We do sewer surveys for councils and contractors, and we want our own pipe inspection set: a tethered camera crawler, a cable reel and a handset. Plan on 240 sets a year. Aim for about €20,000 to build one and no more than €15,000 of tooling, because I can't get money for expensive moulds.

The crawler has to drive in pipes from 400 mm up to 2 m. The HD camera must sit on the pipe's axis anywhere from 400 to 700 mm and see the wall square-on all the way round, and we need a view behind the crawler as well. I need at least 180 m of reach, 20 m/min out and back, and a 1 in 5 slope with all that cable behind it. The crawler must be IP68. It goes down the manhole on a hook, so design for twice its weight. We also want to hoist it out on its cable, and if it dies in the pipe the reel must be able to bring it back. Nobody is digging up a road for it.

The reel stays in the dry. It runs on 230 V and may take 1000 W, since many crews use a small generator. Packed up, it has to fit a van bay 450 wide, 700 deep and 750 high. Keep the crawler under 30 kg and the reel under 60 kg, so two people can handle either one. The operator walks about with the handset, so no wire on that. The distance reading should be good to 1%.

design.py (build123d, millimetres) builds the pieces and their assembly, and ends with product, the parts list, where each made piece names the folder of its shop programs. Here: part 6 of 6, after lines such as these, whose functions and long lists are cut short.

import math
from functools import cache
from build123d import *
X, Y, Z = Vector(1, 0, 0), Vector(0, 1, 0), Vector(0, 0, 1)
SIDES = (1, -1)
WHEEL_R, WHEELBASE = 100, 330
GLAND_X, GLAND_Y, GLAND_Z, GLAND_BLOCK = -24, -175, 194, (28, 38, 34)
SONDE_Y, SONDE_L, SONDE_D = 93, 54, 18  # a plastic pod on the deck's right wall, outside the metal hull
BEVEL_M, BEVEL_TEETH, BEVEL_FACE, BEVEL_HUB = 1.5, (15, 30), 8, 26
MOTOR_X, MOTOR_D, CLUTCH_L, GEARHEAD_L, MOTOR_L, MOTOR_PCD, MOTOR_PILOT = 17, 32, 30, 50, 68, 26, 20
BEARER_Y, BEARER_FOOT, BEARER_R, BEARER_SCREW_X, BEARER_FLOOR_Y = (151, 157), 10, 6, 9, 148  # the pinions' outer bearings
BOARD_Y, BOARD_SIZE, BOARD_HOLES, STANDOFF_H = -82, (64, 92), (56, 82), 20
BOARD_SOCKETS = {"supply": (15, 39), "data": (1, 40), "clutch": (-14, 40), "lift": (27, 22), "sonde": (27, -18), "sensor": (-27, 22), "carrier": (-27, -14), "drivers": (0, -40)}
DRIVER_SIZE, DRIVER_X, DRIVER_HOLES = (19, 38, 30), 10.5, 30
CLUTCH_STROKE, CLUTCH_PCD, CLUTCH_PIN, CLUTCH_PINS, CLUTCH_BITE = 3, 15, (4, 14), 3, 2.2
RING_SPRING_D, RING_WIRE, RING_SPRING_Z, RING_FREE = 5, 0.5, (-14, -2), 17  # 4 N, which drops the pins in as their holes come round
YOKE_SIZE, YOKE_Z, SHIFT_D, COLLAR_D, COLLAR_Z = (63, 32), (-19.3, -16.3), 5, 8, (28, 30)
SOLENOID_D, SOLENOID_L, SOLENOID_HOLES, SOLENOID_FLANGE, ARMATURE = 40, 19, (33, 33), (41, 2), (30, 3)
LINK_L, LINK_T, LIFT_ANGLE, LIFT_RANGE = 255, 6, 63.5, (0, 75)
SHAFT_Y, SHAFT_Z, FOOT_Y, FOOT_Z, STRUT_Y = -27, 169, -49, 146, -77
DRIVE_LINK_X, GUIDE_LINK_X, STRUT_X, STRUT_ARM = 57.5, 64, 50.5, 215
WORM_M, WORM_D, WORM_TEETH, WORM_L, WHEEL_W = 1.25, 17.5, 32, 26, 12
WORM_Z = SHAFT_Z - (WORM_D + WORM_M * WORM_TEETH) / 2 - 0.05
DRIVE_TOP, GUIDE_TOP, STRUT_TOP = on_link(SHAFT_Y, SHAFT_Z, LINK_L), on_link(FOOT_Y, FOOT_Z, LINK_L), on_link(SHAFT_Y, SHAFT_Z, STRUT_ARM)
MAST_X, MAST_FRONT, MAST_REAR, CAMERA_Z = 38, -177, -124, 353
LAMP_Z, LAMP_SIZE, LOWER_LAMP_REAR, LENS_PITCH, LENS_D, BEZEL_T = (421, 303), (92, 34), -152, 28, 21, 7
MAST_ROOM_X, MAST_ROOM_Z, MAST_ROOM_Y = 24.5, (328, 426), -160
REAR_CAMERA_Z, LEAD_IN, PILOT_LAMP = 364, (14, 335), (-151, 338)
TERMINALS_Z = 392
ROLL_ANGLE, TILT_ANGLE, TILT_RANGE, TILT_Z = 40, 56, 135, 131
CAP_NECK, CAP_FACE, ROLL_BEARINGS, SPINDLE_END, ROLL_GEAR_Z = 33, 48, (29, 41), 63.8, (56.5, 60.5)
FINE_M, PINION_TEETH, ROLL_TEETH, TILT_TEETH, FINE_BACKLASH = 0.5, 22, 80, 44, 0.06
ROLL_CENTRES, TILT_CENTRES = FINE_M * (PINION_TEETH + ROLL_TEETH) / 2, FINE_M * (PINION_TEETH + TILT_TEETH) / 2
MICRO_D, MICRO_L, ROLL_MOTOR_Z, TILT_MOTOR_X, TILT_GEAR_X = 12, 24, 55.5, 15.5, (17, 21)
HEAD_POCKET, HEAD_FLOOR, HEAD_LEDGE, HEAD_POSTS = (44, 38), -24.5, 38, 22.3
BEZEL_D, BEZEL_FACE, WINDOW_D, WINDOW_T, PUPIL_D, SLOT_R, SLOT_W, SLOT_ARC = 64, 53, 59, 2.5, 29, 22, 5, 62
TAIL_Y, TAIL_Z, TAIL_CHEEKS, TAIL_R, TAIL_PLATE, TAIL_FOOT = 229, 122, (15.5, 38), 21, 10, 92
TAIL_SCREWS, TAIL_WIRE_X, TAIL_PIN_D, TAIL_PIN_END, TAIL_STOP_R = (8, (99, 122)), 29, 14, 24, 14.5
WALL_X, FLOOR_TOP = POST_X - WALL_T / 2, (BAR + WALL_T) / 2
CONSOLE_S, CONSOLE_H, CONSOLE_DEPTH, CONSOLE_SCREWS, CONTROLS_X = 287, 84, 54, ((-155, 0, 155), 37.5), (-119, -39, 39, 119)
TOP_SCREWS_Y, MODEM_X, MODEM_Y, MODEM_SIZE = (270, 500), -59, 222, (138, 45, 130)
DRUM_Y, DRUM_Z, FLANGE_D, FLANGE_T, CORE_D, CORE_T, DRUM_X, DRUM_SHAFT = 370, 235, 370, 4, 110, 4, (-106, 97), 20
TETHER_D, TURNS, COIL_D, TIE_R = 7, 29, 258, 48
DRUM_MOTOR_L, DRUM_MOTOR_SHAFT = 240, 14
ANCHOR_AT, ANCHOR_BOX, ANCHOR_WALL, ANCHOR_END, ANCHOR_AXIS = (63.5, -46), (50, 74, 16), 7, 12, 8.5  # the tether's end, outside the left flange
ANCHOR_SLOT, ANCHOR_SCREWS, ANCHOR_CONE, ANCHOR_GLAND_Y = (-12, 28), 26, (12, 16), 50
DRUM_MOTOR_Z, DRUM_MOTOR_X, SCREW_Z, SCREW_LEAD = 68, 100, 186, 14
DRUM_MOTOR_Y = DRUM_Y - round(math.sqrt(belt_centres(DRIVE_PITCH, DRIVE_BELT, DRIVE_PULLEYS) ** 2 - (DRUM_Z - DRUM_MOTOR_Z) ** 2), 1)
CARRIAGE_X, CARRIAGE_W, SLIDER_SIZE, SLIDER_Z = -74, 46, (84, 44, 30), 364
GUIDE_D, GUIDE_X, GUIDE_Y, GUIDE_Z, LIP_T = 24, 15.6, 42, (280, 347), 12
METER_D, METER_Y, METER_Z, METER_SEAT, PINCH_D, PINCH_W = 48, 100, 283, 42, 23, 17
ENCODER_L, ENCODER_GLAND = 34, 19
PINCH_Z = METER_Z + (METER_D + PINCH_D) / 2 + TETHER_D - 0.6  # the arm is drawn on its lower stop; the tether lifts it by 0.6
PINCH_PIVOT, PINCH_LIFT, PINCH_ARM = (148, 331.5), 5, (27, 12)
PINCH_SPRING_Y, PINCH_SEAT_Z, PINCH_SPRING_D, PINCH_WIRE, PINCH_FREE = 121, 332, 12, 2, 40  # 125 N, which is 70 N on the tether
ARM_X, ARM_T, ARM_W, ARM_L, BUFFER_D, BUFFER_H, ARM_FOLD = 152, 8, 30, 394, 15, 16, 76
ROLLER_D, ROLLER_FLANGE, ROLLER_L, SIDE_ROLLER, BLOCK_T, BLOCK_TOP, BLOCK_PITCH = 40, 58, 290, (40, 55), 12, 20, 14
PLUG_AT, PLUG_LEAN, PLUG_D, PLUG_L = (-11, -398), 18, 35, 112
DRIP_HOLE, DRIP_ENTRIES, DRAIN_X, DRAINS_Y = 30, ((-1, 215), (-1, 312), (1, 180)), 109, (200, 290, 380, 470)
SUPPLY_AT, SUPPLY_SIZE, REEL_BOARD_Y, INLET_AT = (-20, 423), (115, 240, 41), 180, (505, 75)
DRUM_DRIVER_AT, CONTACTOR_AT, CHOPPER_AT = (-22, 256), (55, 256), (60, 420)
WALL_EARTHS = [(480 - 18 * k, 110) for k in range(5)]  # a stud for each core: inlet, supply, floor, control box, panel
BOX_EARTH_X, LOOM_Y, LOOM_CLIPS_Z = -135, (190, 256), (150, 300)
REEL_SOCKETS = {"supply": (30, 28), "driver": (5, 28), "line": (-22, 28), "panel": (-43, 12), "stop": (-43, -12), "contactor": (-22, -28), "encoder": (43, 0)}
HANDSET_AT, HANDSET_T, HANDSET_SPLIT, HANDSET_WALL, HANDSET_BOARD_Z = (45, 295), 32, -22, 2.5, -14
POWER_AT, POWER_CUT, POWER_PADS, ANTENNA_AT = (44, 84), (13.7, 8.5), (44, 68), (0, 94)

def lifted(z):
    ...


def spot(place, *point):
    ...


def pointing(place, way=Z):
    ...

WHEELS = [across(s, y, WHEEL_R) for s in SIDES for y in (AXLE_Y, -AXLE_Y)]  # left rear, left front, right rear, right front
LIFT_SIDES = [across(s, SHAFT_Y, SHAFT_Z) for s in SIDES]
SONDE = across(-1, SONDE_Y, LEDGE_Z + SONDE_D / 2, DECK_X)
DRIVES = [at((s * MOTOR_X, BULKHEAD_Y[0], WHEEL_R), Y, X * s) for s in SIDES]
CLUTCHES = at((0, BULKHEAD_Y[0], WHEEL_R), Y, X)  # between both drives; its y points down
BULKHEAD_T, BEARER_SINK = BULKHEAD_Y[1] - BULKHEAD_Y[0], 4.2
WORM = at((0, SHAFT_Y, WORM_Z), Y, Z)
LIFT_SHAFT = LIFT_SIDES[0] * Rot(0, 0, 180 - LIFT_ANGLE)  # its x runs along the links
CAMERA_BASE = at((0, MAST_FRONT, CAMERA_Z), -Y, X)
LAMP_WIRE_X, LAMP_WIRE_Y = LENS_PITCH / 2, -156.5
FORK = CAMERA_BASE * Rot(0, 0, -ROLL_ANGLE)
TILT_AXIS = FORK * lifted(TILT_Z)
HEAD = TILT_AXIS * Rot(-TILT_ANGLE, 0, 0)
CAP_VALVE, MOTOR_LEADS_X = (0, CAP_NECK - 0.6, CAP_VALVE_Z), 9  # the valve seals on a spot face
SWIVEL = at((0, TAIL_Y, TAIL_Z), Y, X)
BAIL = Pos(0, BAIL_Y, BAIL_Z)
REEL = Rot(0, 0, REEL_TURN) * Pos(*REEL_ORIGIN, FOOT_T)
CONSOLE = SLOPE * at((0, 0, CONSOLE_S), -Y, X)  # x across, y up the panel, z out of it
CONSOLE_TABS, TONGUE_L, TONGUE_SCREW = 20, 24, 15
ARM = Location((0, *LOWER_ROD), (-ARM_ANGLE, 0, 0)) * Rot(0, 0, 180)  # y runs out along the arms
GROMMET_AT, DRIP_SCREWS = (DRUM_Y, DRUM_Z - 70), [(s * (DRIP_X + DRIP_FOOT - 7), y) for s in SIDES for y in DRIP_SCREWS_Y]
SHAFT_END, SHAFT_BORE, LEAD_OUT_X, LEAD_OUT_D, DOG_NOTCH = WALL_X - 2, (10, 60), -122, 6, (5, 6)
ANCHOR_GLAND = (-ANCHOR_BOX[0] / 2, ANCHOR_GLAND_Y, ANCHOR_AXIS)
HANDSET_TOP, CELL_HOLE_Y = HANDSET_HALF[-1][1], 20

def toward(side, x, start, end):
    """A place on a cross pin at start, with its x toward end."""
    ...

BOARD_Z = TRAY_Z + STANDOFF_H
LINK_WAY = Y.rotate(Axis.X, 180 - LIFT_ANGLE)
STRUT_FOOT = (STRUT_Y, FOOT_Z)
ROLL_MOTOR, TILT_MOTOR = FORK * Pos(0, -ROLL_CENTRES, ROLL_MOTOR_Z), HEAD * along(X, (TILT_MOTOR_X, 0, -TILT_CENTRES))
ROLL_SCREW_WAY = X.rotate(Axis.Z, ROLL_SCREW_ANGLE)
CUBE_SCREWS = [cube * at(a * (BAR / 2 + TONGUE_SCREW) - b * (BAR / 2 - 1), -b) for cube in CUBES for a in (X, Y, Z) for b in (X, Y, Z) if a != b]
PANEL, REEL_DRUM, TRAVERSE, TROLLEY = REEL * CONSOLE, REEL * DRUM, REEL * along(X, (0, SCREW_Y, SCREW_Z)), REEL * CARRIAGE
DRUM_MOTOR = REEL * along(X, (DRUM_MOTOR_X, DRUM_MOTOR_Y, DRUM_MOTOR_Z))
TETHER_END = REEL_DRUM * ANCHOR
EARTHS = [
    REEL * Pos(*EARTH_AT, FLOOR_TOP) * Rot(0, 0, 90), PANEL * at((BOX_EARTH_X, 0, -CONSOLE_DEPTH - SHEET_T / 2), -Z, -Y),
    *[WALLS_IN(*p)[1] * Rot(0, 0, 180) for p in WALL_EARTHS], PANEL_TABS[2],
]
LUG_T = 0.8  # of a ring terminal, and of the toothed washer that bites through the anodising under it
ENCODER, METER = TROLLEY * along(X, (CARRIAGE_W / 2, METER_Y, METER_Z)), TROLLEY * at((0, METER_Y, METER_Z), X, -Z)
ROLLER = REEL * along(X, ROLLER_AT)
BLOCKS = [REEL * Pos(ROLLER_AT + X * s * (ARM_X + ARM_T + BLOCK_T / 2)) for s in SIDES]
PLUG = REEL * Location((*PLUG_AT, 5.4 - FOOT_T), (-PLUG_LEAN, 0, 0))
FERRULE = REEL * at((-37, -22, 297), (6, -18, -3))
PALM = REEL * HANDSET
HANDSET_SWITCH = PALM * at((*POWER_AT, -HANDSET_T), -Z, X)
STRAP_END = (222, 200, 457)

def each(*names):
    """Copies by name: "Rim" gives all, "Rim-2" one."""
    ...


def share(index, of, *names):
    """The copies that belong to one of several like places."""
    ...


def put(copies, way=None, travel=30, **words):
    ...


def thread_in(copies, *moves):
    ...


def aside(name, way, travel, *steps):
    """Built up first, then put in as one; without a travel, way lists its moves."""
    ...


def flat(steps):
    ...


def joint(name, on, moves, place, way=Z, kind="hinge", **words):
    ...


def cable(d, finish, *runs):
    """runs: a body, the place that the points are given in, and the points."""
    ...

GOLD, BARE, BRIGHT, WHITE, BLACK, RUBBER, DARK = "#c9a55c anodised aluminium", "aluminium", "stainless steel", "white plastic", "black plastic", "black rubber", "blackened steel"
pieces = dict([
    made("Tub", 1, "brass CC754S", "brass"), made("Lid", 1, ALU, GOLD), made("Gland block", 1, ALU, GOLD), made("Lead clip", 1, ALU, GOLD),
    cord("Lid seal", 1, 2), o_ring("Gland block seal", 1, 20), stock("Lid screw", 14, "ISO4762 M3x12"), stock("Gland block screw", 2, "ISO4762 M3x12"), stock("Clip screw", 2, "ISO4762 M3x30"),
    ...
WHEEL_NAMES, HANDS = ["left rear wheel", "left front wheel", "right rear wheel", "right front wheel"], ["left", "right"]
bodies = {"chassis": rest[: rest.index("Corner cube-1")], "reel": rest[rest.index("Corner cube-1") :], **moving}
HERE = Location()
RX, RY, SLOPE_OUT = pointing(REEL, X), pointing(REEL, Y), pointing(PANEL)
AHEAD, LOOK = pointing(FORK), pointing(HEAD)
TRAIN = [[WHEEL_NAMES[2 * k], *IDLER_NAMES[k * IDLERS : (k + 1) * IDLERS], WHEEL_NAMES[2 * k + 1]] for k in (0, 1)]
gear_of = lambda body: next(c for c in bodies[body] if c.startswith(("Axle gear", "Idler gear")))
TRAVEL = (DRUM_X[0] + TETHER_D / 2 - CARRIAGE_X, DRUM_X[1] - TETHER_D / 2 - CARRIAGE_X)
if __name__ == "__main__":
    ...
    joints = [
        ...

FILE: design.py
        joint("lift", "chassis", "lift arms", LIFT_SIDES[1], range=[a - LIFT_ANGLE for a in LIFT_RANGE]),
        joint("worm", "chassis", "worm", WORM),
        joint("carrier", "lift arms", "carrier", Pos(0, *DRIVE_TOP), X),
        *[joint(f"{hand} guide link", "chassis", f"{hand} guide link", Pos(s * GUIDE_LINK_X, FOOT_Y, FOOT_Z), X) for s, hand in zip(SIDES, HANDS)],
        *[joint(f"{hand} gas tube", "lift arms", f"{hand} gas tube", Pos(s * STRUT_X, *STRUT_TOP), X) for s, hand in zip(SIDES, HANDS)],
        *[joint(f"{hand} gas rod", f"{hand} gas tube", f"{hand} gas rod", toward(s, STRUT_X, STRUT_TOP, STRUT_FOOT), X, "slide", range=[-65, 14]) for s, hand in zip(SIDES, HANDS)],
        joint("roll camera", "carrier", "fork", FORK * lifted(CAP_FACE)),
        joint("roll pinion", "fork", "roll pinion", ROLL_MOTOR),
        joint("tilt", "fork", "head", TILT_AXIS, -X, range=[-TILT_RANGE - TILT_ANGLE, TILT_RANGE - TILT_ANGLE]),
        joint("tilt pinion", "head", "tilt pinion", TILT_MOTOR, -Z),
        joint("tail", "chassis", "tail", SWIVEL, X, range=[0, 90], holds_by=["Tail trunnion seal-1", "Tail seat-1"]),
        joint("bail", "chassis", "bail", BAIL, X, slack=True),
        {"name": "apart", "type": "slide", "on": "chassis", "moves": "reel", "axis": [0, -1, 0], "range": [0, 400], "loose": True},
        joint("drum", "reel", "drum", REEL_DRUM),

        joint("drum motor", "reel", "drum motor", DRUM_MOTOR),
        joint("traverse screw", "reel", "traverse screw", TRAVERSE),
        joint("carriage", "reel", "carriage", TRAVERSE * lifted(CARRIAGE_X), kind="slide", range=list(TRAVEL)),
        *[joint(f"guide roller {k}", "carriage", f"guide roller {k}", TROLLEY * Pos(s * GUIDE_X, GUIDE_Y, GUIDE_Z[0])) for k, s in enumerate(SIDES, 1)],
        joint("pinch arm", "carriage", "pinch arm", TROLLEY * Pos(0, *PINCH_PIVOT), -X, range=[0, PINCH_LIFT]),
        joint("pinch roller", "pinch arm", "pinch roller", TROLLEY * Pos(0, METER_Y, PINCH_Z), X),
        joint("measuring wheel", "carriage", "measuring wheel", METER),
        joint("roller arms", "reel", "roller arms", REEL * ARM, X, range=[0, ARM_FOLD], holds_by=["Arm friction washer-1", "Roller arm-1"]),
        joint("front roller", "roller arms", "front roller", ROLLER),
        *[joint(f"side roller {k}", "roller arms", f"side roller {k}", p * Pos(0, -2, BLOCK_TOP)) for k, p in enumerate(BLOCKS, 1)],
    ]
    couples = [
        *[{"follows": b, "drive": a, "ratio": -1, "between": [gear_of(b), gear_of(a)]} for row in TRAIN for a, b in zip(row, row[1:])],
        *[
            {"follows": f"{hand} pinion", "drive": f"{hand} rear wheel", "ratio": s * BEVEL_TEETH[1] / BEVEL_TEETH[0], "between": share(k, 2, "Bevel pinion", "Bevel wheel")}
            for k, (s, hand) in enumerate(zip(SIDES, HANDS))
        ],
        {"follows": "worm", "drive": "lift", "ratio": WORM_TEETH, "between": ["Worm-1", "Worm wheel-1"]},
        {"follows": "roll pinion", "drive": "roll camera", "ratio": ROLL_TEETH / PINION_TEETH, "between": ["Camera pinion-1", "Roll gear-1"]},
        {"follows": "tilt pinion", "drive": "tilt", "ratio": TILT_TEETH / PINION_TEETH, "between": ["Camera pinion-2", "Tilt gear-1"]},
        {"follows": "drum motor", "drive": "drum", "between": ["Motor pulley-1", "Drum pulley-1"], "belt": "Drive belt-1"},
        {"follows": "traverse screw", "drive": "drum", "between": ["Traverse pulley-1", "Wind pulley-1"], "belt": "Wind belt-1"},
        # The nut turns back at each end of its stroke; the ratio holds for one pass
        {"follows": "carriage", "drive": "traverse screw", "ratio": SCREW_LEAD / 360, "between": ["Traverse nut-1", "Traverse screw-1"], "unit": True},
    ]
    followers = [
        {"joint": "clutch yoke", "between": ["Shift rod-1", "Solenoid plunger-1"], "toward": 1},
        *[{"joint": f"{hand} clutch ring", "between": [f"Clutch ring-{k}", "Clutch yoke-1"], "toward": -1} for k, hand in enumerate(HANDS, 1)],
    ]
    spring = lambda copy, place, first, second: {"copy": copy, "from": [first[0], list(spot(place, 0, 0, first[1]))], "to": [second[0], list(spot(place, 0, 0, second[1]))]}
    springs = [
        spring("Pinch spring-1", TROLLEY * Pos(0, PINCH_SPRING_Y, 0), ("pinch arm", PINCH_SEAT_Z), ("carriage", SLIDER_Z)),
        spring("Return spring-1", CLUTCHES, ("chassis", BULKHEAD_T), ("clutch yoke", COLLAR_Z[0])),
        *[spring(f"Ring spring-{k + 1}", DRIVES[k], (f"{hand} clutch ring", RING_SPRING_Z[0]), (f"{hand} pinion", RING_SPRING_Z[1])) for k, hand in enumerate(HANDS)],
    ]
    loops = [
        *[{"between": [f"{hand} guide link", "carrier"], "at": [s * GUIDE_LINK_X, *GUIDE_TOP], "axis": [1, 0, 0]} for s, hand in zip(SIDES, HANDS)],
        *[{"between": [f"{hand} gas rod", "chassis"], "at": [s * STRUT_X, *STRUT_FOOT], "axis": [1, 0, 0]} for s, hand in zip(SIDES, HANDS)],
    ]

    def join(how, first, second):
        """The copies of two pieces, dealt out evenly to each other."""
        a, b = (each(*x) if isinstance(x, list) else each(x) for x in (first, second))
        return [[c, b[k * len(b) // len(a)], how] for k, c in enumerate(a)]

    # Glue is retaining compound on metal seats, epoxy round contacts, liners and lenses, thermal adhesive under the lamp boards, and tape under cell, antenna, terminals, clips, feet and the top's window.
    joins = [j for group in [
        join("press", ["Floor dowel", "Floor diamond pin"], ["Motor bulkhead", "Board tray"]), join("press", "Pinion bush", "Pinion bearer"),
        join("press", ["Clutch bush", "Clutch case dowel"], "Motor bulkhead"), join("press", "Clutch pin", "Clutch ring"), join("press", "Socket dowel", "Lamp carrier"),
        join("glue", "Axle gear", ["Bevel wheel-1", "Axle spacer-1", "Bevel wheel-2", "Axle spacer-2"]), join("press", "Idler pin", "Gear plate"), join("press", "Idler bush", "Idler gear"),
        join("press", "Axle bearing inner", "Stub axle"), join("press", "Axle seal", "Axle carrier"), join("glue", "Tyre", "Rim"),
        join("press", "Lift bearing inner", "Lift shaft"), join("press", "Lift seal", "Lift carrier"), join("glue", "Lift sensor stator", "Lift carrier-2"), join("press", "Lift sensor rotor", "Lift shaft"),
        join("press", ["Worm front bearing inner", "Worm rear bearing inner"], "Worm"),
        join("press", "Link bush", ["Drive link-1", "Guide link-1", "Guide link-1", "Drive link-2", "Guide link-2", "Guide link-2"]),
        join("glue", "Lamp board", "Lamp carrier"), join("glue", "Lamp lens", "Lamp bezel"), join("glue", "Rear camera", "Carrier cover"), join("glue", "Camera contacts", ["Camera socket", "Camera spindle"]),
        join("press", ["Key pin", "Roll bearing inner"], "Camera spindle"), join("glue", "Camera slip ring stator", "Camera spindle"), join("glue", "Roll magnet", "Roll gear"),
        join("glue", "Terminal block", "Lamp carrier"), join("press", "Tolerance ring", "Pinion hub"), join("press", "Tolerance ring", "Camera pinion"),
        join("press", "Roll seal", "Fork cap"), join("glue", "Pinion hub", "Camera motor shaft"), join("press", "Trunnion", "Fork"), join("glue", "Tilt gear", "Trunnion-1"),
        join("glue", "Tilt bearing inner", "Trunnion"), join("press", "Tilt seal", "Camera head"),
        join("glue", "Tilt liner", "Trunnion-2"), join("glue", "Tail liner", "Tail trunnion-1"), join("glue", "Tail contacts", "Tail swivel"), join("press", ["Tail stop pin", "Tail trunnion"], "Tail swivel"),
        join("press", ["Right brow cap", "Left brow cap"], "Brow bar"), join("snap", "Power switch", "Control panel"), join("press", "Panel knob", ["Mode switch", "Speed control"]),
        join("glue", "Shaft liner", "Drum shaft"), join("press", "Anchor seal", "Anchor box"), join("glue", "Tether terminal", "Anchor box"),
        join("glue", "Meter bearing inner", "Meter axle"), join("press", "Traverse bush", "Right wall"),
        join("press", ["Control box nut", "Earth nut"], "Control box"), join("press", "Inlet boot", "Mains inlet"), join("glue", "Cable clip", "Left wall"),
        join("press", "Slider bush", "Slider"), join("press", ["Guide roller pin", "Pinch arm pin"], "Carriage"), join("press", "Pinch roller pin", "Pinch arm"), join("press", "Measuring tyre", "Measuring wheel"),
        join("press", "Front roller bush", "Front roller"), join("glue", "Foot", "Corner cube"), join("glue", "Top window", "Top panel"),
        join("glue", "Plug contacts", "Plug core"), join("press", ["Plug key", "Tether seal"], "Plug core"),
        join("solder", ["Joystick", "Four-way pad", "Dial", "Indicator"], "Handset board"), join("press", "Dial knob", "Dial"),
        join("snap", "Handset switch", "Handset back"), join("glue", "Antenna", "Handset front"), join("glue", "Handset cell", "Handset back"), join("rests", ["Handset front", "Handset back"], "Top panel"),
    ] for j in group]

    def both(copies, way, travel):
        """One step for each side; way points out to the first."""
        names = [copies] if isinstance(copies, str) else copies
        return [put(share(k, 2, *names), way * s, travel) for k, s in enumerate(SIDES)]

    drive_unit = aside(
        "drive unit", Z, 70, put("Motor bulkhead"), put("Clutch bush", Y, 12), put("Clutch case dowel", -Y, 10), put("Clutch shaft", -Y, 45), put("Ring spring", -Y, 10),
        [aside(f"clutch ring {k + 1}", -Y, 15, put(share(k, 2, "Clutch ring")), put(share(k, 2, "Clutch pin"), Y, 12)) for k in (0, 1)],
        put("Return spring", Y, 10), put("Shift rod", Y, 55), put("Clutch yoke", -Y, 10), put("Yoke screw", -Y, 12),
        aside(
            "motors", -Y, 35, put("Clutch case"), [put(share(k, 2, "Drive gearhead", "Drive motor", "Drive shaft"), -Y, 20) for k in (0, 1)], put("Gearhead screw", Y, 40),
            put("Clutch hub", Y, 35), both("Clutch hub screw", X, 15),
        ),
        put("Clutch case screw", Y, 25), put("Bevel pinion", Y, 32), both("Pinion screw", -Z, 8),
        aside("pinion bearer", Y, 40, put("Pinion bearer"), put("Pinion bush", Y, 8)), put("Bearer screw", Y, 55), put(["Clutch solenoid", "Solenoid plunger"], Y, 10), put("Solenoid screw", Y, 30),
        both("Bevel wheel", X, 25), both("Gear plate", X, 15), put("Board tray", Z, 55), both("Plate screw", X, 15),
        both("Axle spacer", -X, 15), [put(share(k, 2, "Idler gear")[start::2], X * s, 12) for start in (0, 1) for k, s in enumerate(SIDES)], both("Idler bush", X, 12), both("Idler pin", X, 16),
        both("Axle gear", X, 12), put(["Floor dowel", "Floor diamond pin", "Floor screw seal"], -Z, 10), put("Converter", Z, 50), put("Converter screw", Z, 20), put("Tall standoff", Z), put("Crawler board", Z), put("Crawler board screw", Z, 10),
        put("Wheel driver", -Y, 55), put("Wheel driver screw", -Y, 40),
    )

    def wheel(k):
        out, own = pointing(WHEELS[k]), lambda *names: share(k, 4, *names)
        rings, key_way = own("Axle bearing inner", "Axle bearing outer"), pointing(WHEELS[k], X)
        return [
            aside(
                f"axle {k + 1}", out, 75, put(own("Stub axle")), put(rings[::2], -out, 40), put(rings[1::2], out, 55), put(own("Axle carrier"), out, 75),
                [put(seal, out, 45) for seal in own("Axle seal")], put(own("Axle carrier seal"), -out, 35), put(own("Axle key"), key_way, 6),
            ),
            put(own("Axle carrier screw"), out, 15), put(own("Axle circlip"), in_place="opened"), put(own("Extender"), out, 60), put(own("Extender washer"), out, 15), put(own("Extender screw"), out, 25),
            aside(f"wheel {k + 1}", out, 20, put(own("Rim")), put(own("Tyre"), -out, 40)), put(own("Rim screw"), out, 16),
        ]

    tail = [
        put("Tail seat seal", Y, 5), put("Tail seat", Y, 10), put("Tail seat screw", Y, 60), put("Tail swivel", Y, 45),
        [aside(f"tail trunnion {k}", X * s, 35, put(f"Tail trunnion-{k}"), put(f"Tail trunnion seal-{k}", X * s, 8)) for k, s in enumerate(SIDES, 1)],
        put("Tail liner", X, 32), put("Tail stop pin", -X, 62), both("Tail cover seal", X, 5), both("Tail cover", X, 10), put("Tail contacts", Y, 28),
    ]
    lid = aside(
        "lid", Z, 20, put("Lid"), put("Gland block seal", Z, 5), put("Gland block", Z, 10), put("Gland block screw", -Z, 60), put("Cable gland-1", Y, 12), put("Lead clip", Z), put("Clip screw", Z, 35),
        put("Fill valve-1", Z, 10), put("Sonde seal", -X, 20), put("Sonde", -X, 35), thread_in("Sonde nut", X * 15, -Z * 35),
        aside("slip clutch", -Z, 65, put("Slip hub"), put("Worm wheel", X, 25), put("Disc spring", X, 15), put("Slip nut", X, 12), put("Slip nut screw", pointing(LIFT_SHAFT, Y), 6)),
        aside("lift shaft", X, 130, put("Lift shaft"), put("Lift key", LINK_WAY, 6)), put("Slip hub screw", -LINK_WAY, 10),
        put(["Lift sensor stator", "Lift sensor rotor"], -X, 45), both(["Lift bearing inner", "Lift bearing outer"], X, 30),
        [aside(f"lift carrier {k}", X * s, 50, put(f"Lift carrier-{k}"), put(f"Lift seal-{k}", X * s, 10), put(f"Lift carrier seal-{k}", -X * s, 8)) for k, s in enumerate(SIDES, 1)],
        both("Lift carrier screw", X, 12),
        aside(
            "worm drive", -Z, 40, put("Worm bracket"),
            aside("worm", Y, 70, put("Worm"), put(["Worm front bearing inner", "Worm front bearing outer"], -Y, 10), put(["Worm rear bearing inner", "Worm rear bearing outer"], Y, 10)),
            put(["Lift motor", "Lift motor shaft"], Y, 20), put("Lift motor screw", Y, 15), put("Worm screw", Z, 8),
        ),
        put("Worm bracket screw", -Z, 15), both("Pivot block", X, 25), put("Pivot block screw", Z, 22), put("Link pin-3", X, 12), put("Link pin-6", -X, 12),
        aside("bail", Z, 30, put("Bail"), put("Bail eye", pointing(BAIL, -Y), 15)), both("Bail screw", X, 25),
    )

    def drive_link(k):
        out, (bush_, *_), (screw, _), (spacer, _) = X * SIDES[k], *[share(k, 2, name) for name in ("Link bush", "Gas spring screw", "Gas spring spacer")]
        steps = put(f"Drive link-{k + 1}"), put(bush_, out, 8), put(spacer, -out, 5), put(share(k, 2, "Gas spring tube", "Gas spring rod"), -out, 10), put(screw, -out, 25)
        return aside(f"drive link {k + 1}", out, 15, *steps)

    mast = aside(
        "mast", X, 12, put("Lamp carrier"), put("Wire way plug", -Z, 10), put("Lamp board", -Y, 10), put("Lamp seal", -Y, 5),
        [aside(f"lamp {k + 1}", -Y, 10, put(share(k, 2, "Lamp bezel")), put(share(k, 2, "Lamp lens"), Y, 8)) for k in (0, 1)], put("Lamp screw", -Y, 18),
        put(["Socket seal", "Socket dowel"], -Y, 12), put("Camera socket", -Y, 18), put("Socket screw", -Y, 14),
        put("Camera contacts-1", -Y, 25), put("Pressure lamp", X, 12), put("Terminal block", Y, 40), put("Cover seal", Y, 5), put("Carrier cover", Y, 10), put("Cover screw", Y, 14),
        put("Rear camera", Y, 25), put("Cable gland-2", Y, 30), put(["Link pin-1", "Link pin-2"], X, 12), put(["Link pin-4", "Link pin-5"], -X, 12), drive_link(0),
    )
    links = [
        put("Gas spring spacer-2", X, 5), put("Gas spring spacer-4", -X, 5), mast, drive_link(1), both("Drive link washer", X, 5), both("Drive link screw", X, 14),
        put("Gas spring screw-2", X, 25), put("Gas spring screw-4", -X, 25),
        [aside(f"guide link {k + 1}", X * s, 12, put(f"Guide link-{k + 1}"), put(share(k, 2, "Link bush")[1:], X * s, 8)) for k, s in enumerate(SIDES)], put("Link clip", Z, 10),
    ]
    CROSS, SIDEWAYS = pointing(FORK, X), pointing(FORK, Y)
    slip_pinion = lambda k, way: aside(f"slip pinion {k}", way, 8, put(f"Pinion hub-{k}"), put(f"Tolerance ring-{k}", way, 6), put(f"Camera pinion-{k}", way, 6))
    camera = aside(
        "camera", AHEAD, 20, put("Camera spindle"), put("Key pin", -AHEAD, 8), put("Camera contacts-2", -AHEAD, 15), put("Spindle seal", -AHEAD, 8), put("Locking ring", AHEAD, 65),
        aside(
            "fork cap", AHEAD, 45, put("Fork cap"), put(share(0, 2, "Roll bearing inner", "Roll bearing outer"), -AHEAD, 16), put("Roll seal", -AHEAD, 8),
            put(share(1, 2, "Roll bearing inner", "Roll bearing outer"), AHEAD, 10), put("Fork cap seal", AHEAD, 10), put("Fill valve-2", SIDEWAYS, 12), put("Small standoff", AHEAD, 8),
            put("Camera board", AHEAD, 8), put("Camera board screw", AHEAD, 8), put(share(0, 2, "Camera motor", "Camera motor shaft"), AHEAD, 28), put("Camera motor screw-1", -SIDEWAYS, 6),
        ),
        put("Roll gear", AHEAD, 20), put("Roll gear screw", pointing(CAMERA_BASE, ROLL_SCREW_WAY), 8), put("Roll magnet", AHEAD, 6), put("Spindle circlip", in_place="opened"), slip_pinion(1, AHEAD),
        put(["Camera slip ring stator", "Camera slip ring rotor"], AHEAD, 25),
        aside(
            "fork", AHEAD, 40, put("Fork"),
            aside(
                "head", AHEAD, 60, put("Camera head"), both(["Tilt bearing inner", "Tilt bearing outer"], CROSS, 12), both("Tilt seal", CROSS, 6),
                aside("tilt drive", LOOK, 75, put("Motor saddle"), put(share(1, 2, "Camera motor", "Camera motor shaft"), CROSS, 25), put("Camera motor screw-2", LOOK, 6), slip_pinion(2, CROSS)),
                put("Saddle screw", LOOK, 80), put("Tilt gear", LOOK, 65),
            ),
            both("Trunnion", CROSS, 25), put("Tilt liner", -CROSS, 25), put("Zoom module", LOOK, 60), put("LED ring board", LOOK, 12), put("Zoom module screw", LOOK, 16), put("Window seal", LOOK, 5), put("Window", LOOK, 5), put("Camera bezel", LOOK, 20),
        ),
        both("Cheek seal", CROSS, 5), both("Cheek cover", CROSS, 8), both(["Fork cap screw", "Cheek screw"], CROSS, 20),
    )

    def reel_side(k):
        """The right side first in the list, the left second."""
        out, own, cubes = RX * SIDES[k], lambda *names: share(k, 2, *names), share(k, 2, "Corner cube", "Top corner cube")
        return [
            put(("Right wall", "Left wall")[k]), [put("Traverse bearing", out, 24), put("Traverse bearing screw", out, 14)] if k else put("Traverse bush", -out, 10),
            put(own("Drum bearing housing", "Drum bearing insert"), -out, 10), put(own("Drum bearing bolt"), out, 35),
            put(own("Drum bearing nut"), -out, 15), put(own("Arm stop"), -out, 15), put(own("Bottom rail"), -Z, 12), put(cubes[0], -RY), put(cubes[1], RY), put(own("Rear post"), Z, 470), put(cubes[2], Z),
            put(own("Front post"), Z, 180), put(own("Sloping post"), SLOPE_OUT, 15), put(own("Top rail"), -RY, 380), put(own("Post screw"), -RY, 35), put(own("Slope screw"), SLOPE_OUT, 35),
            put(own("Rail screw"), Z, 35),
        ]

    floor = aside(
        "floor", [RX * 9, -Z * 160], None, put("Reel floor"), put("Power supply", Z, 10), put("Power supply screw", -Z, 14), put("Short standoff", Z, 10), put("Reel board", Z, 10), put("Reel board screw", Z, 10),
        put(["Drum driver", "Contactor", "Brake chopper", "Earth washer-1"], Z, 10), put("Earth terminal-1", Z, 10), put(["Drum driver screw", "Contactor screw", "Brake chopper screw", "Earth stud-1"], Z, 45),
        aside("drip cover", Z, 55, put("Drip cover"), [put(f"Drip cover grommet-{k}", RX * s, 8) for k, (s, _) in enumerate(DRIP_ENTRIES, 1)]), put("Drip cover screw", Z, 60),
        aside("drum drive", Z, 50, put("Motor bracket"), put(["Drum motor", "Drum motor shaft"], -RX, 45), put("Drum motor screw", RX, 16)),
        put("Motor bracket screw", Z, 60), put("Motor pulley", RX, 35), put("Pulley screw-2", Z, 10),
    )
    drum = [
        put("Drum shaft"), put("Drum key", RY, 8), put("Drum hub-1", RX, 100), put("Drum flange", -RX, 280), put("Drum core", -RX, 280),
        aside("anchor flange", -RX, 75, put("Anchor flange"), put("Anchor box", -RX, 10), put("Anchor box screw", RX, 15)),
        put("Drum hub-2", -RX, 90), put("Tie rod", RX, 240), both("Tie nut", RX, 10), put("Drum pulley", RX, 75), put("Pulley screw-1", Z, 10), put("Wind pulley", -RX, 65), put("Pulley screw-3", Z, 10),
        # The lead from the terminal ends in a plug that hangs out of the shaft's bore until the slip ring comes
        put("Shaft liner", -Z, 15), put("Cable gland-3", -RY, 10), put("Anchor seal", Z, 12), put(["Drum anchor", "Tether terminal", "Anchor lid seal"], -RX, 20), put("Anchor lid", -RX, 10), put("Anchor lid screw", -RX, 12),
        put("Tether coil", in_place="wound"),
    ]
    level_wind = aside(
        "level wind", -RY, 30, put("Carriage"), put("Guide roller", -RY), put("Guide roller pin", -Z, 95), aside("pinch arm", RY, 75, put("Pinch arm"), put("Pinch roller", -RY, 25)),
        put(["Pinch arm pin", "Pinch roller pin"], -RX, 50), aside("measuring wheel", RY, 85, put("Measuring wheel"), put("Measuring tyre", -RX, 18)),
        both(["Meter bearing inner", "Meter bearing outer"], RX, 10), put("Meter axle", -RX, 70), put("Measuring wheel screw", RY, 50),
        put(["Encoder", "Encoder shaft"], RX, 25), put("Encoder screw", RX, 40), put("Encoder shaft screw", Z, 15), put("Cable gland-4", Z, 10),
        put("Pinch spring", Z, 35), put("Slider", Z, 10), put("Slider screw", Z, 40), both("Slider bush", RX, 18), put("Grease plug", -RY, 10),
        put(["Traverse screw", "Traverse nut"], RX, 150), put("Traverse nut screw", -Z, 8), put("Traverse pulley", -RX, 60), put("Pulley screw-4", Z, 10), put("Guide rod-1", RX, 150),
    )
    arms = aside(
        "roller arms", RX, 8, put("Front roller"), both("Front roller bush", RX, 18), put("Roller axle", RX, 310), both("Roller arm", RX, 10), both("Roller block", RX, 10),
        both(["Roller axle screw", "Roller block screw"], RX, 40), put("Side roller", Z, 10), put("Side roller screw", Z, 70), put("Arm friction washer", Z, 30), put("Arm collar", Z, 30),
        put("Guide rod-2", RX, 340), put("Arm collar screw", Z, 10), both("Arm spacer", RX, 20),
    )
    handset = aside(
        "handset", Z, 10, put("Handset back"), put(["Handset switch", "Handset rocker"], RY, 20), put("Handset cell", -RY, 15),
        aside("handset board", -RY, 10, put("Handset board"), put(["Joystick", "Four-way pad", "Dial", "Indicator"], -RY, 8)),
        aside("handset front", -RY, 55, put("Handset front"), put("Antenna", RY, 25)), put("Handset screw", RY, 35), put("Dial knob", -RY, 14),
    )
    plug = aside(
        "plug", Z, 10, put("Plug core"), put(["Plug contacts", "Plug seal", "Plug key"], -pointing(PLUG), 18), put("Tether seal", pointing(PLUG), 24),
        put("Plug nut", pointing(PLUG), 45), put("Tether anchor", pointing(PLUG), 10), put("Plug shell", pointing(PLUG), 45),
    )
    reel = aside(
        "reel", -X, 50, reel_side(1), put("Mains inlet", -RX), put("Inlet screw", -RX, 10), put("Grommet", -RX, 10),
        put(["Inlet boot", "Cable clip"], RX, 25), [put(each(name)[2:7], RX, 10) for name in ("Earth washer", "Earth terminal", "Earth stud")],
        # The endless wind belt goes over both shafts before they enter their left bearings
        aside("drum and level wind", RX, 360, drum, level_wind, put("Wind belt", in_place="threaded")), floor, put(["Sill bar", "Rear sill", "Rear cross bar", "Middle bar"], RX, 340),
        put("Middle bar washer-2", -RX, 5), put("Middle bar screw-2", -RX, 50), put("Arm buffer", Z, 15), arms, put("Drive belt", in_place="threaded"), aside("right side", RX, 40, reel_side(0)),
        put("Middle bar washer-1", RX, 5), put("Middle bar screw-1", RX, 50), both("Guide rod screw", RX, 25),
        [put([c for c, p in zip(each("Corner screw"), CUBE_SCREWS) if pointing(p).dot(way) > 0.9], way, 10) for way in (RX, -RX, RY, -RY, Z, -Z)],
        put("Foot", -Z, 5), put("Drum bearing screw", Z, 290), put(["Drum slip ring stator", "Drum slip ring rotor"], -RX, 40), put("Slip ring screw", -RX, 10),
        put("Panel angle", -RY), [thread_in(share(k, 2, "Angle screw"), Z * 50 * s, -RY * 40) for k, s in enumerate(SIDES)],
        put("Front panel", -RY, 10), put("Front panel screw", -RY, 10),
        aside(
            "control panel", SLOPE_OUT, 50, put("Control panel"), put(["Power switch", "Power rocker"], SLOPE_OUT), put(["Mode switch", "Speed control"], -SLOPE_OUT, 20), put("Control nut", SLOPE_OUT, 18),
            put("Panel knob", SLOPE_OUT, 16), put(["Stop button body", "Stop button head"], SLOPE_OUT, 50), put("Stop button nut", -SLOPE_OUT, 48),
        ),
        [thread_in(name, RX * 27, -SLOPE_OUT * 40, Z * 130) for name in ("Earth washer-8", "Earth terminal-8")],
        [thread_in(share(k, 2, "Control panel screw"), -RX * 29 * s, -SLOPE_OUT * 40, Z * 130) for k, s in enumerate(SIDES)],
        aside(
            "control box", [-SLOPE_OUT * 20, RY * 35, pointing(PANEL, Y) * 50, Z * 120], None, put("Control box"), put("Control box nut", -SLOPE_OUT, 6), put("Earth nut", SLOPE_OUT, 6),
            put("Earth washer-2", -SLOPE_OUT, 6), put("Earth terminal-2", -SLOPE_OUT, 6), put("Earth stud-2", -SLOPE_OUT, 10),
        ),
        put("Control box screw", SLOPE_OUT, 10),
        put("Brow bar", -RY, 10), put("Brow screw", -RY, 50), put("Right brow cap", RX, 10), put("Left brow cap", -RX, 10),
        aside("top panel", Z, 140, put("Top panel"), put(["Line unit", "Top window"], -Z, 30), put("Line unit screw", Z, 10)),
        [thread_in(share(k, 2, "Top panel screw"), -RX * 27 * s, -Z * 30, RY * 320) for k, s in enumerate(SIDES)],
        put(["Anchor eye", "Rear pane"], RY, 10), put("Rear pane washer", RY, 5), put(["Anchor eye screw", "Rear pane screw"], RY, 30),
        put("Sleeve ferrule", in_place="threaded"), plug, handset,
    )
    order = flat([put("Tub"), drive_unit, put("Floor screw", -Z, 15), [wheel(k) for k in range(4)], tail, put("Lid seal", Z, 5), lid, put("Lid screw", Z, 18), links, camera, reel])

    # Rails
    #   110 to 230 V, 9 A: fused inlet, two-pole rocker, power supply. The left wall is the earth bar: the cores of inlet, supply, floor plate, control box and panel
    #     each end there in a lug, on a stud and a toothed washer of their own.
    #   48 V, 21 A: power supply to the reel board and, through the contactor, to the line unit (10 A) and the drum driver (7.5 A, 8.5 A at peak torque).
    #     The brake chopper on the driver's side takes the 150 W that come back while the crawler is lowered.
    #   190 V, 3 A, isolated and current-limited: line unit, drum slip ring, terminal in the anchor box, two cores of the tether, tail contacts, converter. Its live end has only recessed sockets.
    #     The line has 14 ohm, and 16.2 at 60 C. Warm, the 24 V rail's full 312 W take 2.3 A and leave 153 V at the converter, which passes on 90%; at the 3 A limit it could give 380 W.
    #   24 V, 13 A: converter to both wheel drivers (4.5 A each at rated torque and full speed) and, fused at 5 A, to the crawler board.
    #     Each driver is set to draw 5 A at most, so the peak torque, 8.2 A in the motor, is had up to half speed.
    #   12 V, 2 A: made on the crawler board; through the red lead to lamps, cameras and camera board. Each board makes its own 3.3 V. The handset runs on its cell; its switch or its charging lead wakes it.
    # Loads and inputs
    #   Wheel motors, Hall sensors: wheel drivers, which take speed and direction from the crawler board.
    #   Clutch solenoid: a switch on the crawler board, which pulls it in with 2 A before the wheels start, and then holds it at 12 W. Without current the return spring opens both clutches.
    #   Sonde, both lamps: switches on the crawler board. The red lead ends on the carrier's terminal block. Lift motor: its H-bridge. Lift sensor: its analogue input.
    #   Inclinometer and pressure sensor: on the crawler board. Pressure lamp: two of its pins, through the red lead.
    #   Roll and tilt motors with encoders, LED ring, the camera's own pressure sensor: camera board, through the contacts and the camera's slip ring.
    #   After each start, tilt homes against its stop, and roll on the Hall switch that the roll gear's magnet passes.
    #   Video of both cameras: a pair each in the red lead, the crawler board's relay, a pair of the tether, the line unit.
    #     The zoom module's video pair and its data pair cross the camera board, from the head's socket to the slip ring's.
    #   Drum motor with Hall sensors and brake: drum driver. Payout encoder, mode and speed knobs: reel board.
    #     From the length paid out, the reel board sets the driver's torque limit: 220 N of pull with a full drum and 160 N with an empty one, under the 326 and 230 N that tip the reel with the tether at 45 degrees.
    #     It stops the payout with five turns left; if they do run off, the anchor box takes the pull.
    #     The mode switch's third position raises that limit to 415 N, for a reel that is tied down by its eyes. It may do so only while both straps are proved taut, which still has to be worked out. Without power, the brake's lever and a crank in the drum shaft wind the tether; the crank's backstop, screwed to the right wall, keeps the drum from running back.
    #   Emergency stop: in series with the contactor's coil, so it cuts the drum and the tether; the brake then closes.
    TETHER, LEAD, WIRE, EARTH = "#4fb51e plastic", "#e0381e plastic", "black plastic", "#b9c92a plastic"
    floor_earth, box_earth, *wall_earths, panel_earth = (tuple(spot(REEL.inverse() * p, 0, 17, LUG_T + 2.3)) for p in EARTHS)
    to_stud = lambda k: [(-172, WALL_EARTHS[k][0] - 3, 74), wall_earths[k]]
    plugged = lambda name: [(BOARD_SOCKETS[name][0], BOARD_Y + BOARD_SOCKETS[name][1], BOARD_Z + up) for up in (13, 8)]
    socket = lambda name: [(REEL_SOCKETS[name][0], REEL_BOARD_Y + REEL_SOCKETS[name][1], FLOOR_TOP + up) for up in (32, 17)]
    in_tub = lambda d, *points: cable(d, WIRE, ("chassis", HERE, *points))
    terminal = lambda way, row: ((way - 6.5) * 2.54, MAST_ROOM_Y + 10, TERMINALS_Z + row * 3.5)
    in_carrier = lambda d, way, *points: cable(d, WIRE, ("carrier", HERE, terminal(way, 1), *points))
    on_console = lambda *points: [tuple(spot(CONSOLE, *p)) for p in points]
    on_supply = lambda x, y, z: (SUPPLY_AT[0] + x, SUPPLY_AT[1] - SUPPLY_SIZE[1] / 2 + y, FLOOR_TOP + z)
    on_unit = lambda centre, height, x, y=0: (centre[0] + x, centre[1] + y, FLOOR_TOP + height)
    in_reel = lambda d, *points, finish=WIRE: cable(d, finish, ("reel", REEL, *points))
    side_by_side = lambda count, pitch, *points: [[tuple(Vector(p) + Vector(pitch) * (k - (count - 1) / 2)) for p in points] for k in range(count)]
    over_clutches = lambda x: [(x, 135, 128), (x, 118, 127.5), (x, 88, 127.5), (x, 66, 121)]
    through_tail = ("tail", SWIVEL, (0, 0, 16), (0, 0, 8), (8, 0, 0)), ("chassis", HERE, (23, TAIL_Y, TAIL_Z), (27.6, 222, TAIL_Z), (28, 204, TAIL_Z), (TAIL_WIRE_X, 191, TAIL_Z), (28, 172, 128), *over_clutches(30), (12, 40, 119.5), (0, 0, 116))
    through_cheek = ("fork", FORK, (-25, 13, 55), (-30, 6, 57), (-36, 4.5, 57), (-40.6, 4.5, 58.6), (-41.5, 4.5, 63), *[(-41.5, 4.5, z) for z in (68, 80, 100, 114, 121)], (-41.7, 2, 127.5), (-38.5, 0, TILT_Z), (-33, 0, TILT_Z), (-22, 0, TILT_Z))
    up_the_wall = lambda y: [(-168, y, 60), (-170, y, 120), (-170, y, 170), (-170, y, 280), (-170, y, 330), (-166, y - 12, 410)]
    to_panel = lambda x, y, z: on_console((-156, y, -40), (x - 14, y, z - 12), (x, y, z))
    red_lead = (
        ("chassis", HERE, (GLAND_X, -160, GLAND_Z), (GLAND_X, -132, GLAND_Z), (-26, -108, 191), (-10, -86, 189), (14, -86, 189), (35, -66, 191), (38, -20, 198), (42, 25, 212)),
        ("lift arms", HERE, (42, 70, 260), (36, 20, 303)), ("carrier", HERE, (20, -55, 324), (LEAD_IN[0], -98, LEAD_IN[1]), (LEAD_IN[0], -128, LEAD_IN[1])),
    )
    # Each lead from the lid lies in a loop in its front room, so the lid lifts 100 mm and the board's plugs can be reached
    up_to_gland = (
        (-27, -110, 125), (-31, -150, 133), (-16, -178, 136), (2, -160, 140), (-2, -126, 146), (-20, -128, 149), (GLAND_X, -160, 149), (GLAND_X, GLAND_Y, 163), (GLAND_X, GLAND_Y, 185), (GLAND_X, -167, GLAND_Z),
    )
    service_loop = lambda s, z: [(s * 12, -78, z - 12), (s * 10, -104, z - 2), (s * 12, -145, z), (s * 22, -174, z), (s * 33, -150, z - 4), (s * 31, -118, 129)]
    cables = [
        cable(TETHER_D, TETHER, ("reel", REEL, (CARRIAGE_X, 345, 362)), ("carriage", TROLLEY, (0, 170, 322), (0, METER_Y, METER_Z + (METER_D + TETHER_D) / 2), (0, GUIDE_Y, 309)), ("reel", FERRULE, (0, 0, 0), (0, 0, 20))),
        cable(12, RUBBER, ("reel", FERRULE, (0, 0, 20)), ("reel", REEL, (-26, -150, 300), (-25, -290, 303), (-20, -350, 240)), ("reel", PLUG, (0, 0, PLUG_L + 10), (0, 0, 62))),
        cable(TETHER_D, TETHER, ("reel", PLUG, (0, 0, 62), (0, 0, 12))),
        cable(6, LEAD, *red_lead),
        # in the crawler
        cable(2.5, WIRE, *through_tail, ("chassis", HERE, (0, -24, 108), (0, -42, 97.5), (0, -78, 95))),
        cable(1.5, WIRE, *through_tail, ("chassis", HERE, (1, -30, 119), *plugged("data"))),
        in_tub(2.5, (6, -78, 95), (6, -42, 97.5), (6, -32.5, 106), (9, -36, 117), *plugged("supply")),
        *[in_tub(2.5, (s * 5, -78, 95), (s * 5, -42, 97.5), (s * 5, -32.5, 107), (s * 6, -46, 121), (s * 7, -134, 126), (s * 7, -164, 124), (s * 7, -177, 111), (s * 7, -169, WHEEL_R)) for s in SIDES],
        *[in_tub(3, (s * MOTOR_X, -28.5, 109), (s * 19, -36, 118), (s * 19, -60, 120), (s * 14, -134, 126), (s * 13, -164, 124), (s * 13, -178, 111), (s * 13, -169, WHEEL_R)) for s in SIDES],
        *[in_tub(1.5, (s * DRIVER_X, -169, 103), (s * DRIVER_X, -174, 112), (s * DRIVER_X, -162, 123), (s * 3, -132, 125), *plugged("drivers")) for s in SIDES],
        in_tub(2, (0, BEARER_Y[1] + 10, WHEEL_R + SOLENOID_D / 2), (-4, 160, 127), *over_clutches(-17), (-14, 0, 119.5), (-10, -30, 121), *plugged("clutch")),
        *[in_tub(1.4, *way) for way in side_by_side(2, (1, 1, 0), (0, 110.5, WORM_Z), (8, 118, 138), (20, 108, 131), (22, 86, 129), (23, 56, 122), (23, -50, 120), *service_loop(1, 144), (27, -80, 124), *plugged("lift"))],
        *[in_tub(0.8, *way) for way in side_by_side(3, (0.8, 0, 0), (-22, SHAFT_Y, 157), (-18, -33, 154), (-18, -56, 148), *service_loop(-1, 156), (-27, -80, 124), *plugged("sensor"))],
        *[in_tub(1, *way) for way in side_by_side(2, (1, 2, 2.4), tuple(spot(SONDE, 0, 0, -17)), (-21, SONDE_Y - 3, 146), (-22, 76, 128), (-25, 50, 120), (-20, -52, 121), *service_loop(1, 153), *plugged("sonde"))],
        in_tub(3, (GLAND_X, -160, GLAND_Z), *up_to_gland[::-1], *plugged("carrier")),
        # in the carrier and the camera
        cable(3, WIRE, ("carrier", HERE, (LEAD_IN[0], -128, LEAD_IN[1]), (12, -138, 346), (4, -138, 372), (1, -141, 385), terminal(7, -1))),
        in_carrier(2, 11, (12, -143, 401), (LAMP_WIRE_X, -146, 414), (LAMP_WIRE_X, -158, LAMP_Z[0]), (LAMP_WIRE_X, -172, LAMP_Z[0])),
        in_carrier(2, 12, (18, -142, 391), (19, -143, 352), (LAMP_WIRE_X, -149, 335), (LAMP_WIRE_X, LAMP_WIRE_Y, 327), (LAMP_WIRE_X, LAMP_WIRE_Y, 308), (LAMP_WIRE_X, -162, LAMP_Z[1]), (LAMP_WIRE_X, -172, LAMP_Z[1])),
        in_carrier(2, 5, (-6, -142, 391), (-7, -142, 366), (0, -151, 354), (0, -160, CAMERA_Z), (0, -169.5, CAMERA_Z)),
        in_carrier(2, 2, (-13, -139, 391), (-6, -135, 371), (0, -128, REAR_CAMERA_Z), (0, -120, REAR_CAMERA_Z)),
        *[
            in_carrier(0.8, way, (2 * way - 8, -144, 392), (16, -146, 348), *lug)
            for way, lug in zip((9, 10), side_by_side(2, (0, 0, 4), (22, *PILOT_LAMP), (MAST_X - 9, *PILOT_LAMP)))
        ],
        cable(4, WIRE, ("carrier", CAMERA_BASE, (0, 0, 15.6), (0, 0, 42))),
        cable(2, WIRE, ("fork", FORK, (2.4, 0, 65.3), (16, 6, 65.2), (24, 11, 62), (26, 12, 55))),
        cable(1.5, WIRE, ("fork", FORK, (26, -8, 55), (22, -16, 56), (13, -23, 55), (MOTOR_LEADS_X, -ROLL_CENTRES, 48), (MOTOR_LEADS_X, -ROLL_CENTRES, 39), (MICRO_D / 2, -ROLL_CENTRES, 33))),
        cable(2, WIRE, through_cheek, ("head", HEAD, (-17, 0, 0), (-15, 0, 0))),
        cable(1, WIRE, ("head", HEAD, (-16, 0, 0), (-16, 0, -8), (-14, 0, -14.5), (-8.5, 0, -TILT_CENTRES))),
        cable(1, WIRE, ("head", HEAD, (-16, 0, 0), (-16.2, 0, 8), (-19, 0, 22), (-20.5, 0, HEAD_LEDGE + 2))),
        # in the reel
        in_reel(5, (-159, *INLET_AT), (-147, *INLET_AT), (-138, 490, 66), (-156, 440, 48), (-160, 350, 44), (-163, 270, 42), *up_the_wall(240), *to_panel(CONTROLS_X[0], 11.5, -26)),
        in_reel(5, on_supply(-45, 6, 17), (-84, 308, 39), (-102, 303, 28), (-132, 282, 26), (-160, 246, 34), *up_the_wall(232), *to_panel(CONTROLS_X[0], 0.5, -26)),
        in_reel(2.5, (-159, INLET_AT[0], INLET_AT[1] + 5), (-147, INLET_AT[0], INLET_AT[1] + 4.5), (-139, 494, 74), (-152, 481, 64), (-166, 479, 65), *to_stud(0), finish=EARTH),
        in_reel(2.5, on_supply(-45, 13, 18), (-84, 317, 40), (-102, 324, 27), (-130, 380, 26), (-152, 440, 34), (-168, 455, 58), *to_stud(1), finish=EARTH),
        in_reel(2.5, floor_earth, (-71, 295, 27), (-77, 302, 43), (-84, 311, 50), (-104, 316, 35), (-138, 372, 27), (-158, 424, 36), (-169, 438, 58), *to_stud(2), finish=EARTH),
        in_reel(2.5, *to_stud(3)[::-1], (-170, 406, 58), (-169, 330, 54), (-168, 230, 50), *up_the_wall(200), *on_console((BOX_EARTH_X - 26, 0, -CONSOLE_DEPTH - 4)), box_earth, finish=EARTH),
        in_reel(2.5, *to_stud(4)[::-1], (-173, 388, 62), (-173, 330, 58), (-172, 226, 48), *up_the_wall(195), *on_console((-163, 8, -58), (-160.5, CONSOLE_TABS, -44)), panel_earth, finish=EARTH),
        in_reel(4, on_supply(38, 8, 22), (22, 306, 53), (36, 290, 61), (48, 270, 63), on_unit(CONTACTOR_AT, 37, -3, 2)),

        in_reel(2.5, on_supply(28, 8, 22), (10, 305, 51), (26, 270, 56), (32, 226, 57), *socket("supply")),
        in_reel(4, on_unit(CONTACTOR_AT, 37, -5, -2), (40, 253, 62), (20, 255, 60), (6, 256, 54), on_unit(DRUM_DRIVER_AT, 27, 22)),
        in_reel(3, on_unit(DRUM_DRIVER_AT, 27, 14, 2), (-2, 270, 56), (30, 306, 64), (52, 342, 57), (60, 402, 55), on_unit(CHOPPER_AT, 27, 0)),
        in_reel(
            4, on_unit(CONTACTOR_AT, 37, 2, -2), (52, 242, 63), (28, 224, 63), (-40, 220, 58), (-84, 218, 50), (-106, 217, 31), (-140, 218, 30), (-162, 222, 42), *up_the_wall(224), (-150, 214, 440),
            (MODEM_X - 69, 214, 446),
        ),
        in_reel(
            5, on_unit(DRUM_DRIVER_AT, 27, -14), (-42, 245, 56), (-62, 222, 54), (-84, 209, 46), (-105, 199, 30), (-132, 165, 30), (-156, 130, 46),
            (-158, DRUM_MOTOR_Y + 6, 65), (DRUM_MOTOR_X - DRUM_MOTOR_L, DRUM_MOTOR_Y, DRUM_MOTOR_Z),
        ),
        in_reel(2.5, on_unit(DRUM_DRIVER_AT, 27, 4), (-14, 248, 55), (2, 219, 57), *socket("driver")),
        in_reel(2, on_unit(CONTACTOR_AT, 37, 6), (64, 247, 62), (60, 190, 58), (20, 153, 57), (-13, 152, 57), *socket("contactor")),
        in_reel(2.5, (MODEM_X - 69, 230, 446), (-150, 232, 440), *up_the_wall(250)[::-1], (-150, 238, 34), (-106, 225, 28), (-84, 222, 42), (-58, 216, 53), (-31, 209, 57), *socket("line")),
        *[in_reel(2.5, *socket(name)[::-1], (-53, y - 18, 56), (-69, y - 3, 47), (-84, y + 2, 38), (-106, y, 27), (-152, y, 34), *up_the_wall(y), *to_panel(x, *end)) for name, y, x, end in (
            ("panel", 216, CONTROLS_X[1], (-9, -6)), ("panel", 212, CONTROLS_X[2], (-9, -6)), ("stop", 208, CONTROLS_X[3] - 7, (6, -34)),
        )],
        in_reel(
            5, (MODEM_X - 69, 222, 430), (-150, 236, 420), (-166, 280, 330), (-166, 290, 190), (-158, 350, 160), (-172, *GROMMET_AT), (-186, *GROMMET_AT), (-192, DRUM_Y + 14, 186), (-192, DRUM_Y + 16, 210), (-190, DRUM_Y + 8, DRUM_Z - 10),
        ),
        cable(
            4, WIRE, ("drum", REEL_DRUM, (0, 0, 10 - SHAFT_END), (0, 2, LEAD_OUT_X - 12), (0, -4, LEAD_OUT_X - 0.2), (0, -18, LEAD_OUT_X), (0, -45, LEAD_OUT_X + 1), (0, -74, LEAD_OUT_X + 3)),
            ("drum", TETHER_END, *[(ANCHOR_GLAND[0] + x, ANCHOR_GLAND_Y + y, ANCHOR_AXIS) for x, y in ((-31, -5), (-18, 0), (-4, 0), (8, 0))]),
        ),
        cable(TETHER_D, TETHER, ("drum", TETHER_END, (0, -66, -FLANGE_T), (0, -52, 0), (0, -36, 5), *[(0, y, ANCHOR_AXIS) for y in (-12, 0, ANCHOR_END, ANCHOR_END + ANCHOR_CONE[1])])),
        cable(3, WIRE, ("drum", TETHER_END, (0, ANCHOR_END + ANCHOR_CONE[1], ANCHOR_AXIS), (3, 36, ANCHOR_AXIS), (2.5, ANCHOR_GLAND_Y - 5, ANCHOR_AXIS))),
        cable(
            4, WIRE, ("carriage", ENCODER, (0, 13, ENCODER_GLAND), (0, 36.5, ENCODER_GLAND), (2, 50, ENCODER_GLAND - 2), (18, 68, 12), (50, 73, 12)),
            ("reel", REEL, (0, 192, 368), (50, 202, 380), (125, 200, 368), (158, 198, 335), (164, 198, 290), (164, 200, 200), (164, 204, 110), (160, 205, 62), (140, 196, 32), (108, 184, 28), (84, 180, 42), (60, 180, 57), *socket("encoder")),
        ),
        # in the handset
        *[cable(0.9, WIRE, ("reel", PALM, *way)) for way in side_by_side(3, (1, 0, 0), (0, 35, -25), (0, 25, -24), (0, CELL_HOLE_Y, -17), (0, CELL_HOLE_Y, -9), (0, 25, -3.8), (0, 30, -6.5))],
        *[cable(1, WIRE, ("reel", HANDSET_SWITCH, (s * 2.5, 0, -15)), ("reel", PALM * Pos(*POWER_PADS), (s * 2, 9, -19), (s, 2, -19), (s, 0, HANDSET_BOARD_Z))) for s in SIDES],
        cable(1.1, WIRE, ("reel", PALM * Pos(*ANTENNA_AT), (0, -2, -2.9), (0, -8, -5), (0, -24, -5), (5, -37, -6), (6, -40, -9.2))),
        cable(2, "black fabric", ("reel", PALM, (71, 32, -18), (84, 30, -18)), ("reel", REEL, (165, 270, 528), (200, 215, 523), (219, 206, 490)), ("reel", REEL * Pos(STRAP_END), (0, 0, 8), (0, 0, 0))),
        *[cable(8, "black fabric", ("reel", REEL * Pos(STRAP_END), (0, 0, 0), (s * 2, 0, -22), (s * 9, 0, -60), (s * 5, 0, -84))) for s in SIDES],  # the wrist strap
    ]

    product = {
        "name": "Pipe inspection crawler with cable reel and handset",
        "yearly": 240,
        "pieces": pieces,
        "bodies": bodies,
        "joins": joins,
        "joints": joints,
        "couples": couples,
        "loops": loops,
        "followers": followers,
        "springs": springs,
        "stops": [
            *[{"joint": "clutch solenoid", "at": a, "between": ["Solenoid plunger-1", "Clutch solenoid-1"]} for a in (0, CLUTCH_STROKE)],
            {"joint": "clutch yoke", "at": CLUTCH_STROKE, "between": ["Shift rod-1", "Pinion bearer-1"]},
            *[{"joint": f"{hand} clutch ring", "at": a, "between": [f"Clutch ring-{k}", f"{stop}-{k}"]} for k, hand in enumerate(HANDS, 1) for a, stop in ((0, "Clutch hub"), (CLUTCH_STROKE, "Clutch shaft"))],
            *[{"joint": "lift", "at": a - LIFT_ANGLE, "between": ["Slip hub-1", stop]} for a, stop in zip(LIFT_RANGE, ("Worm bracket-1", "Lid-1"))],
            *[{"joint": "tilt", "at": s * TILT_RANGE - TILT_ANGLE, "between": ["Camera bezel-1", "Fork-1"]} for s in SIDES],
            *[{"joint": "pinch arm", "at": a, "between": ["Pinch roller pin-1", "Carriage-1"]} for a in (0, PINCH_LIFT)],
            {"joint": "tail", "at": 0, "between": ["Tail stop pin-1", "Tail seat-1"]},
            {"joint": "tail", "at": 90, "between": ["Tail stop pin-1", "Tail seat-1"]},
            {"joint": "roller arms", "at": 0, "between": ["Roller arm-1", "Arm buffer-1"]},
            {"joint": "roller arms", "at": ARM_FOLD, "between": ["Roller arm-1", "Arm stop-1"]},
        ],
        "rolls": {"along": [0, -1, 0], "wheels": [[name, f"Tyre-{k + 1}"] for k, name in enumerate(WHEEL_NAMES)]},
        "drives": [
            *[{"joint": f"{hand} rear wheel", "by": share(k, 2, "Drive motor", "Drive shaft"), "rated": 11, "peak": 20, "speed": 306} for k, hand in enumerate(HANDS)],
            {"joint": "clutch solenoid", "by": ["Clutch solenoid-1", "Solenoid plunger-1"], "rated": 50, "peak": 50, "speed": 100},
            # The peak is the slip clutch's setting; the brake is the worm, which locks itself at 4 degrees of lead
            {"joint": "lift", "by": ["Lift motor-1", "Lift motor shaft-1"], "rated": 15, "peak": 20, "speed": 8, "brake": True},
            {"joint": "roll camera", "by": share(0, 2, "Camera motor", "Camera motor shaft"), "rated": 0.8, "peak": 1.4, "speed": 40},
            {"joint": "tilt", "by": share(1, 2, "Camera motor", "Camera motor shaft"), "rated": 0.5, "peak": 0.8, "speed": 30},
            {"joint": "drum", "by": ["Drum motor-1", "Drum motor shaft-1"], "rated": 40, "peak": 45, "speed": 387, "brake": True},  # the peak is the driver's limit
        ],
        "tools": [{"on": "Window-1", "at": list(spot(HEAD, 0, 0, BEZEL_FACE)), "payload_kg": 0}],
        "cables": cables,
        "order": order,
        "spec": {
            "grams": 70400, "volts": 230, "watts": 1000,
            "ip": 68,  # the crawler's; reel and handset stay in the dry
            "loads": [
                {"on": "Bail-1", "newtons": 500, "way": list(pointing(BAIL, Y))},
                {"on": "Tail swivel-1", "newtons": 780, "way": [0, 1, 0]},  # the drum's peak torque on its bare core
                {"on": "Front roller-1", "newtons": 415, "way": [0, 0, -1]},  # the most pull that the reel board allows, with the reel tied down and the tether down a manhole
            ],
        },
        "show": [
            {"move": {"roll": -300, "apart": 300, "drum": -135, "tilt": -TILT_ANGLE, "roll camera": ROLL_ANGLE, "lift": -50}, "seconds": 1.8},
            {"light": True, "seconds": 0.3},
            {"move": {"roll": 0, "apart": 0, "drum": 0}, "seconds": 1.4},
            {"move": {"lift": 10, "tilt": 25}, "seconds": 1.2},
            {"move": {"roll camera": ROLL_ANGLE + 360}, "seconds": 2},
        ],
    }
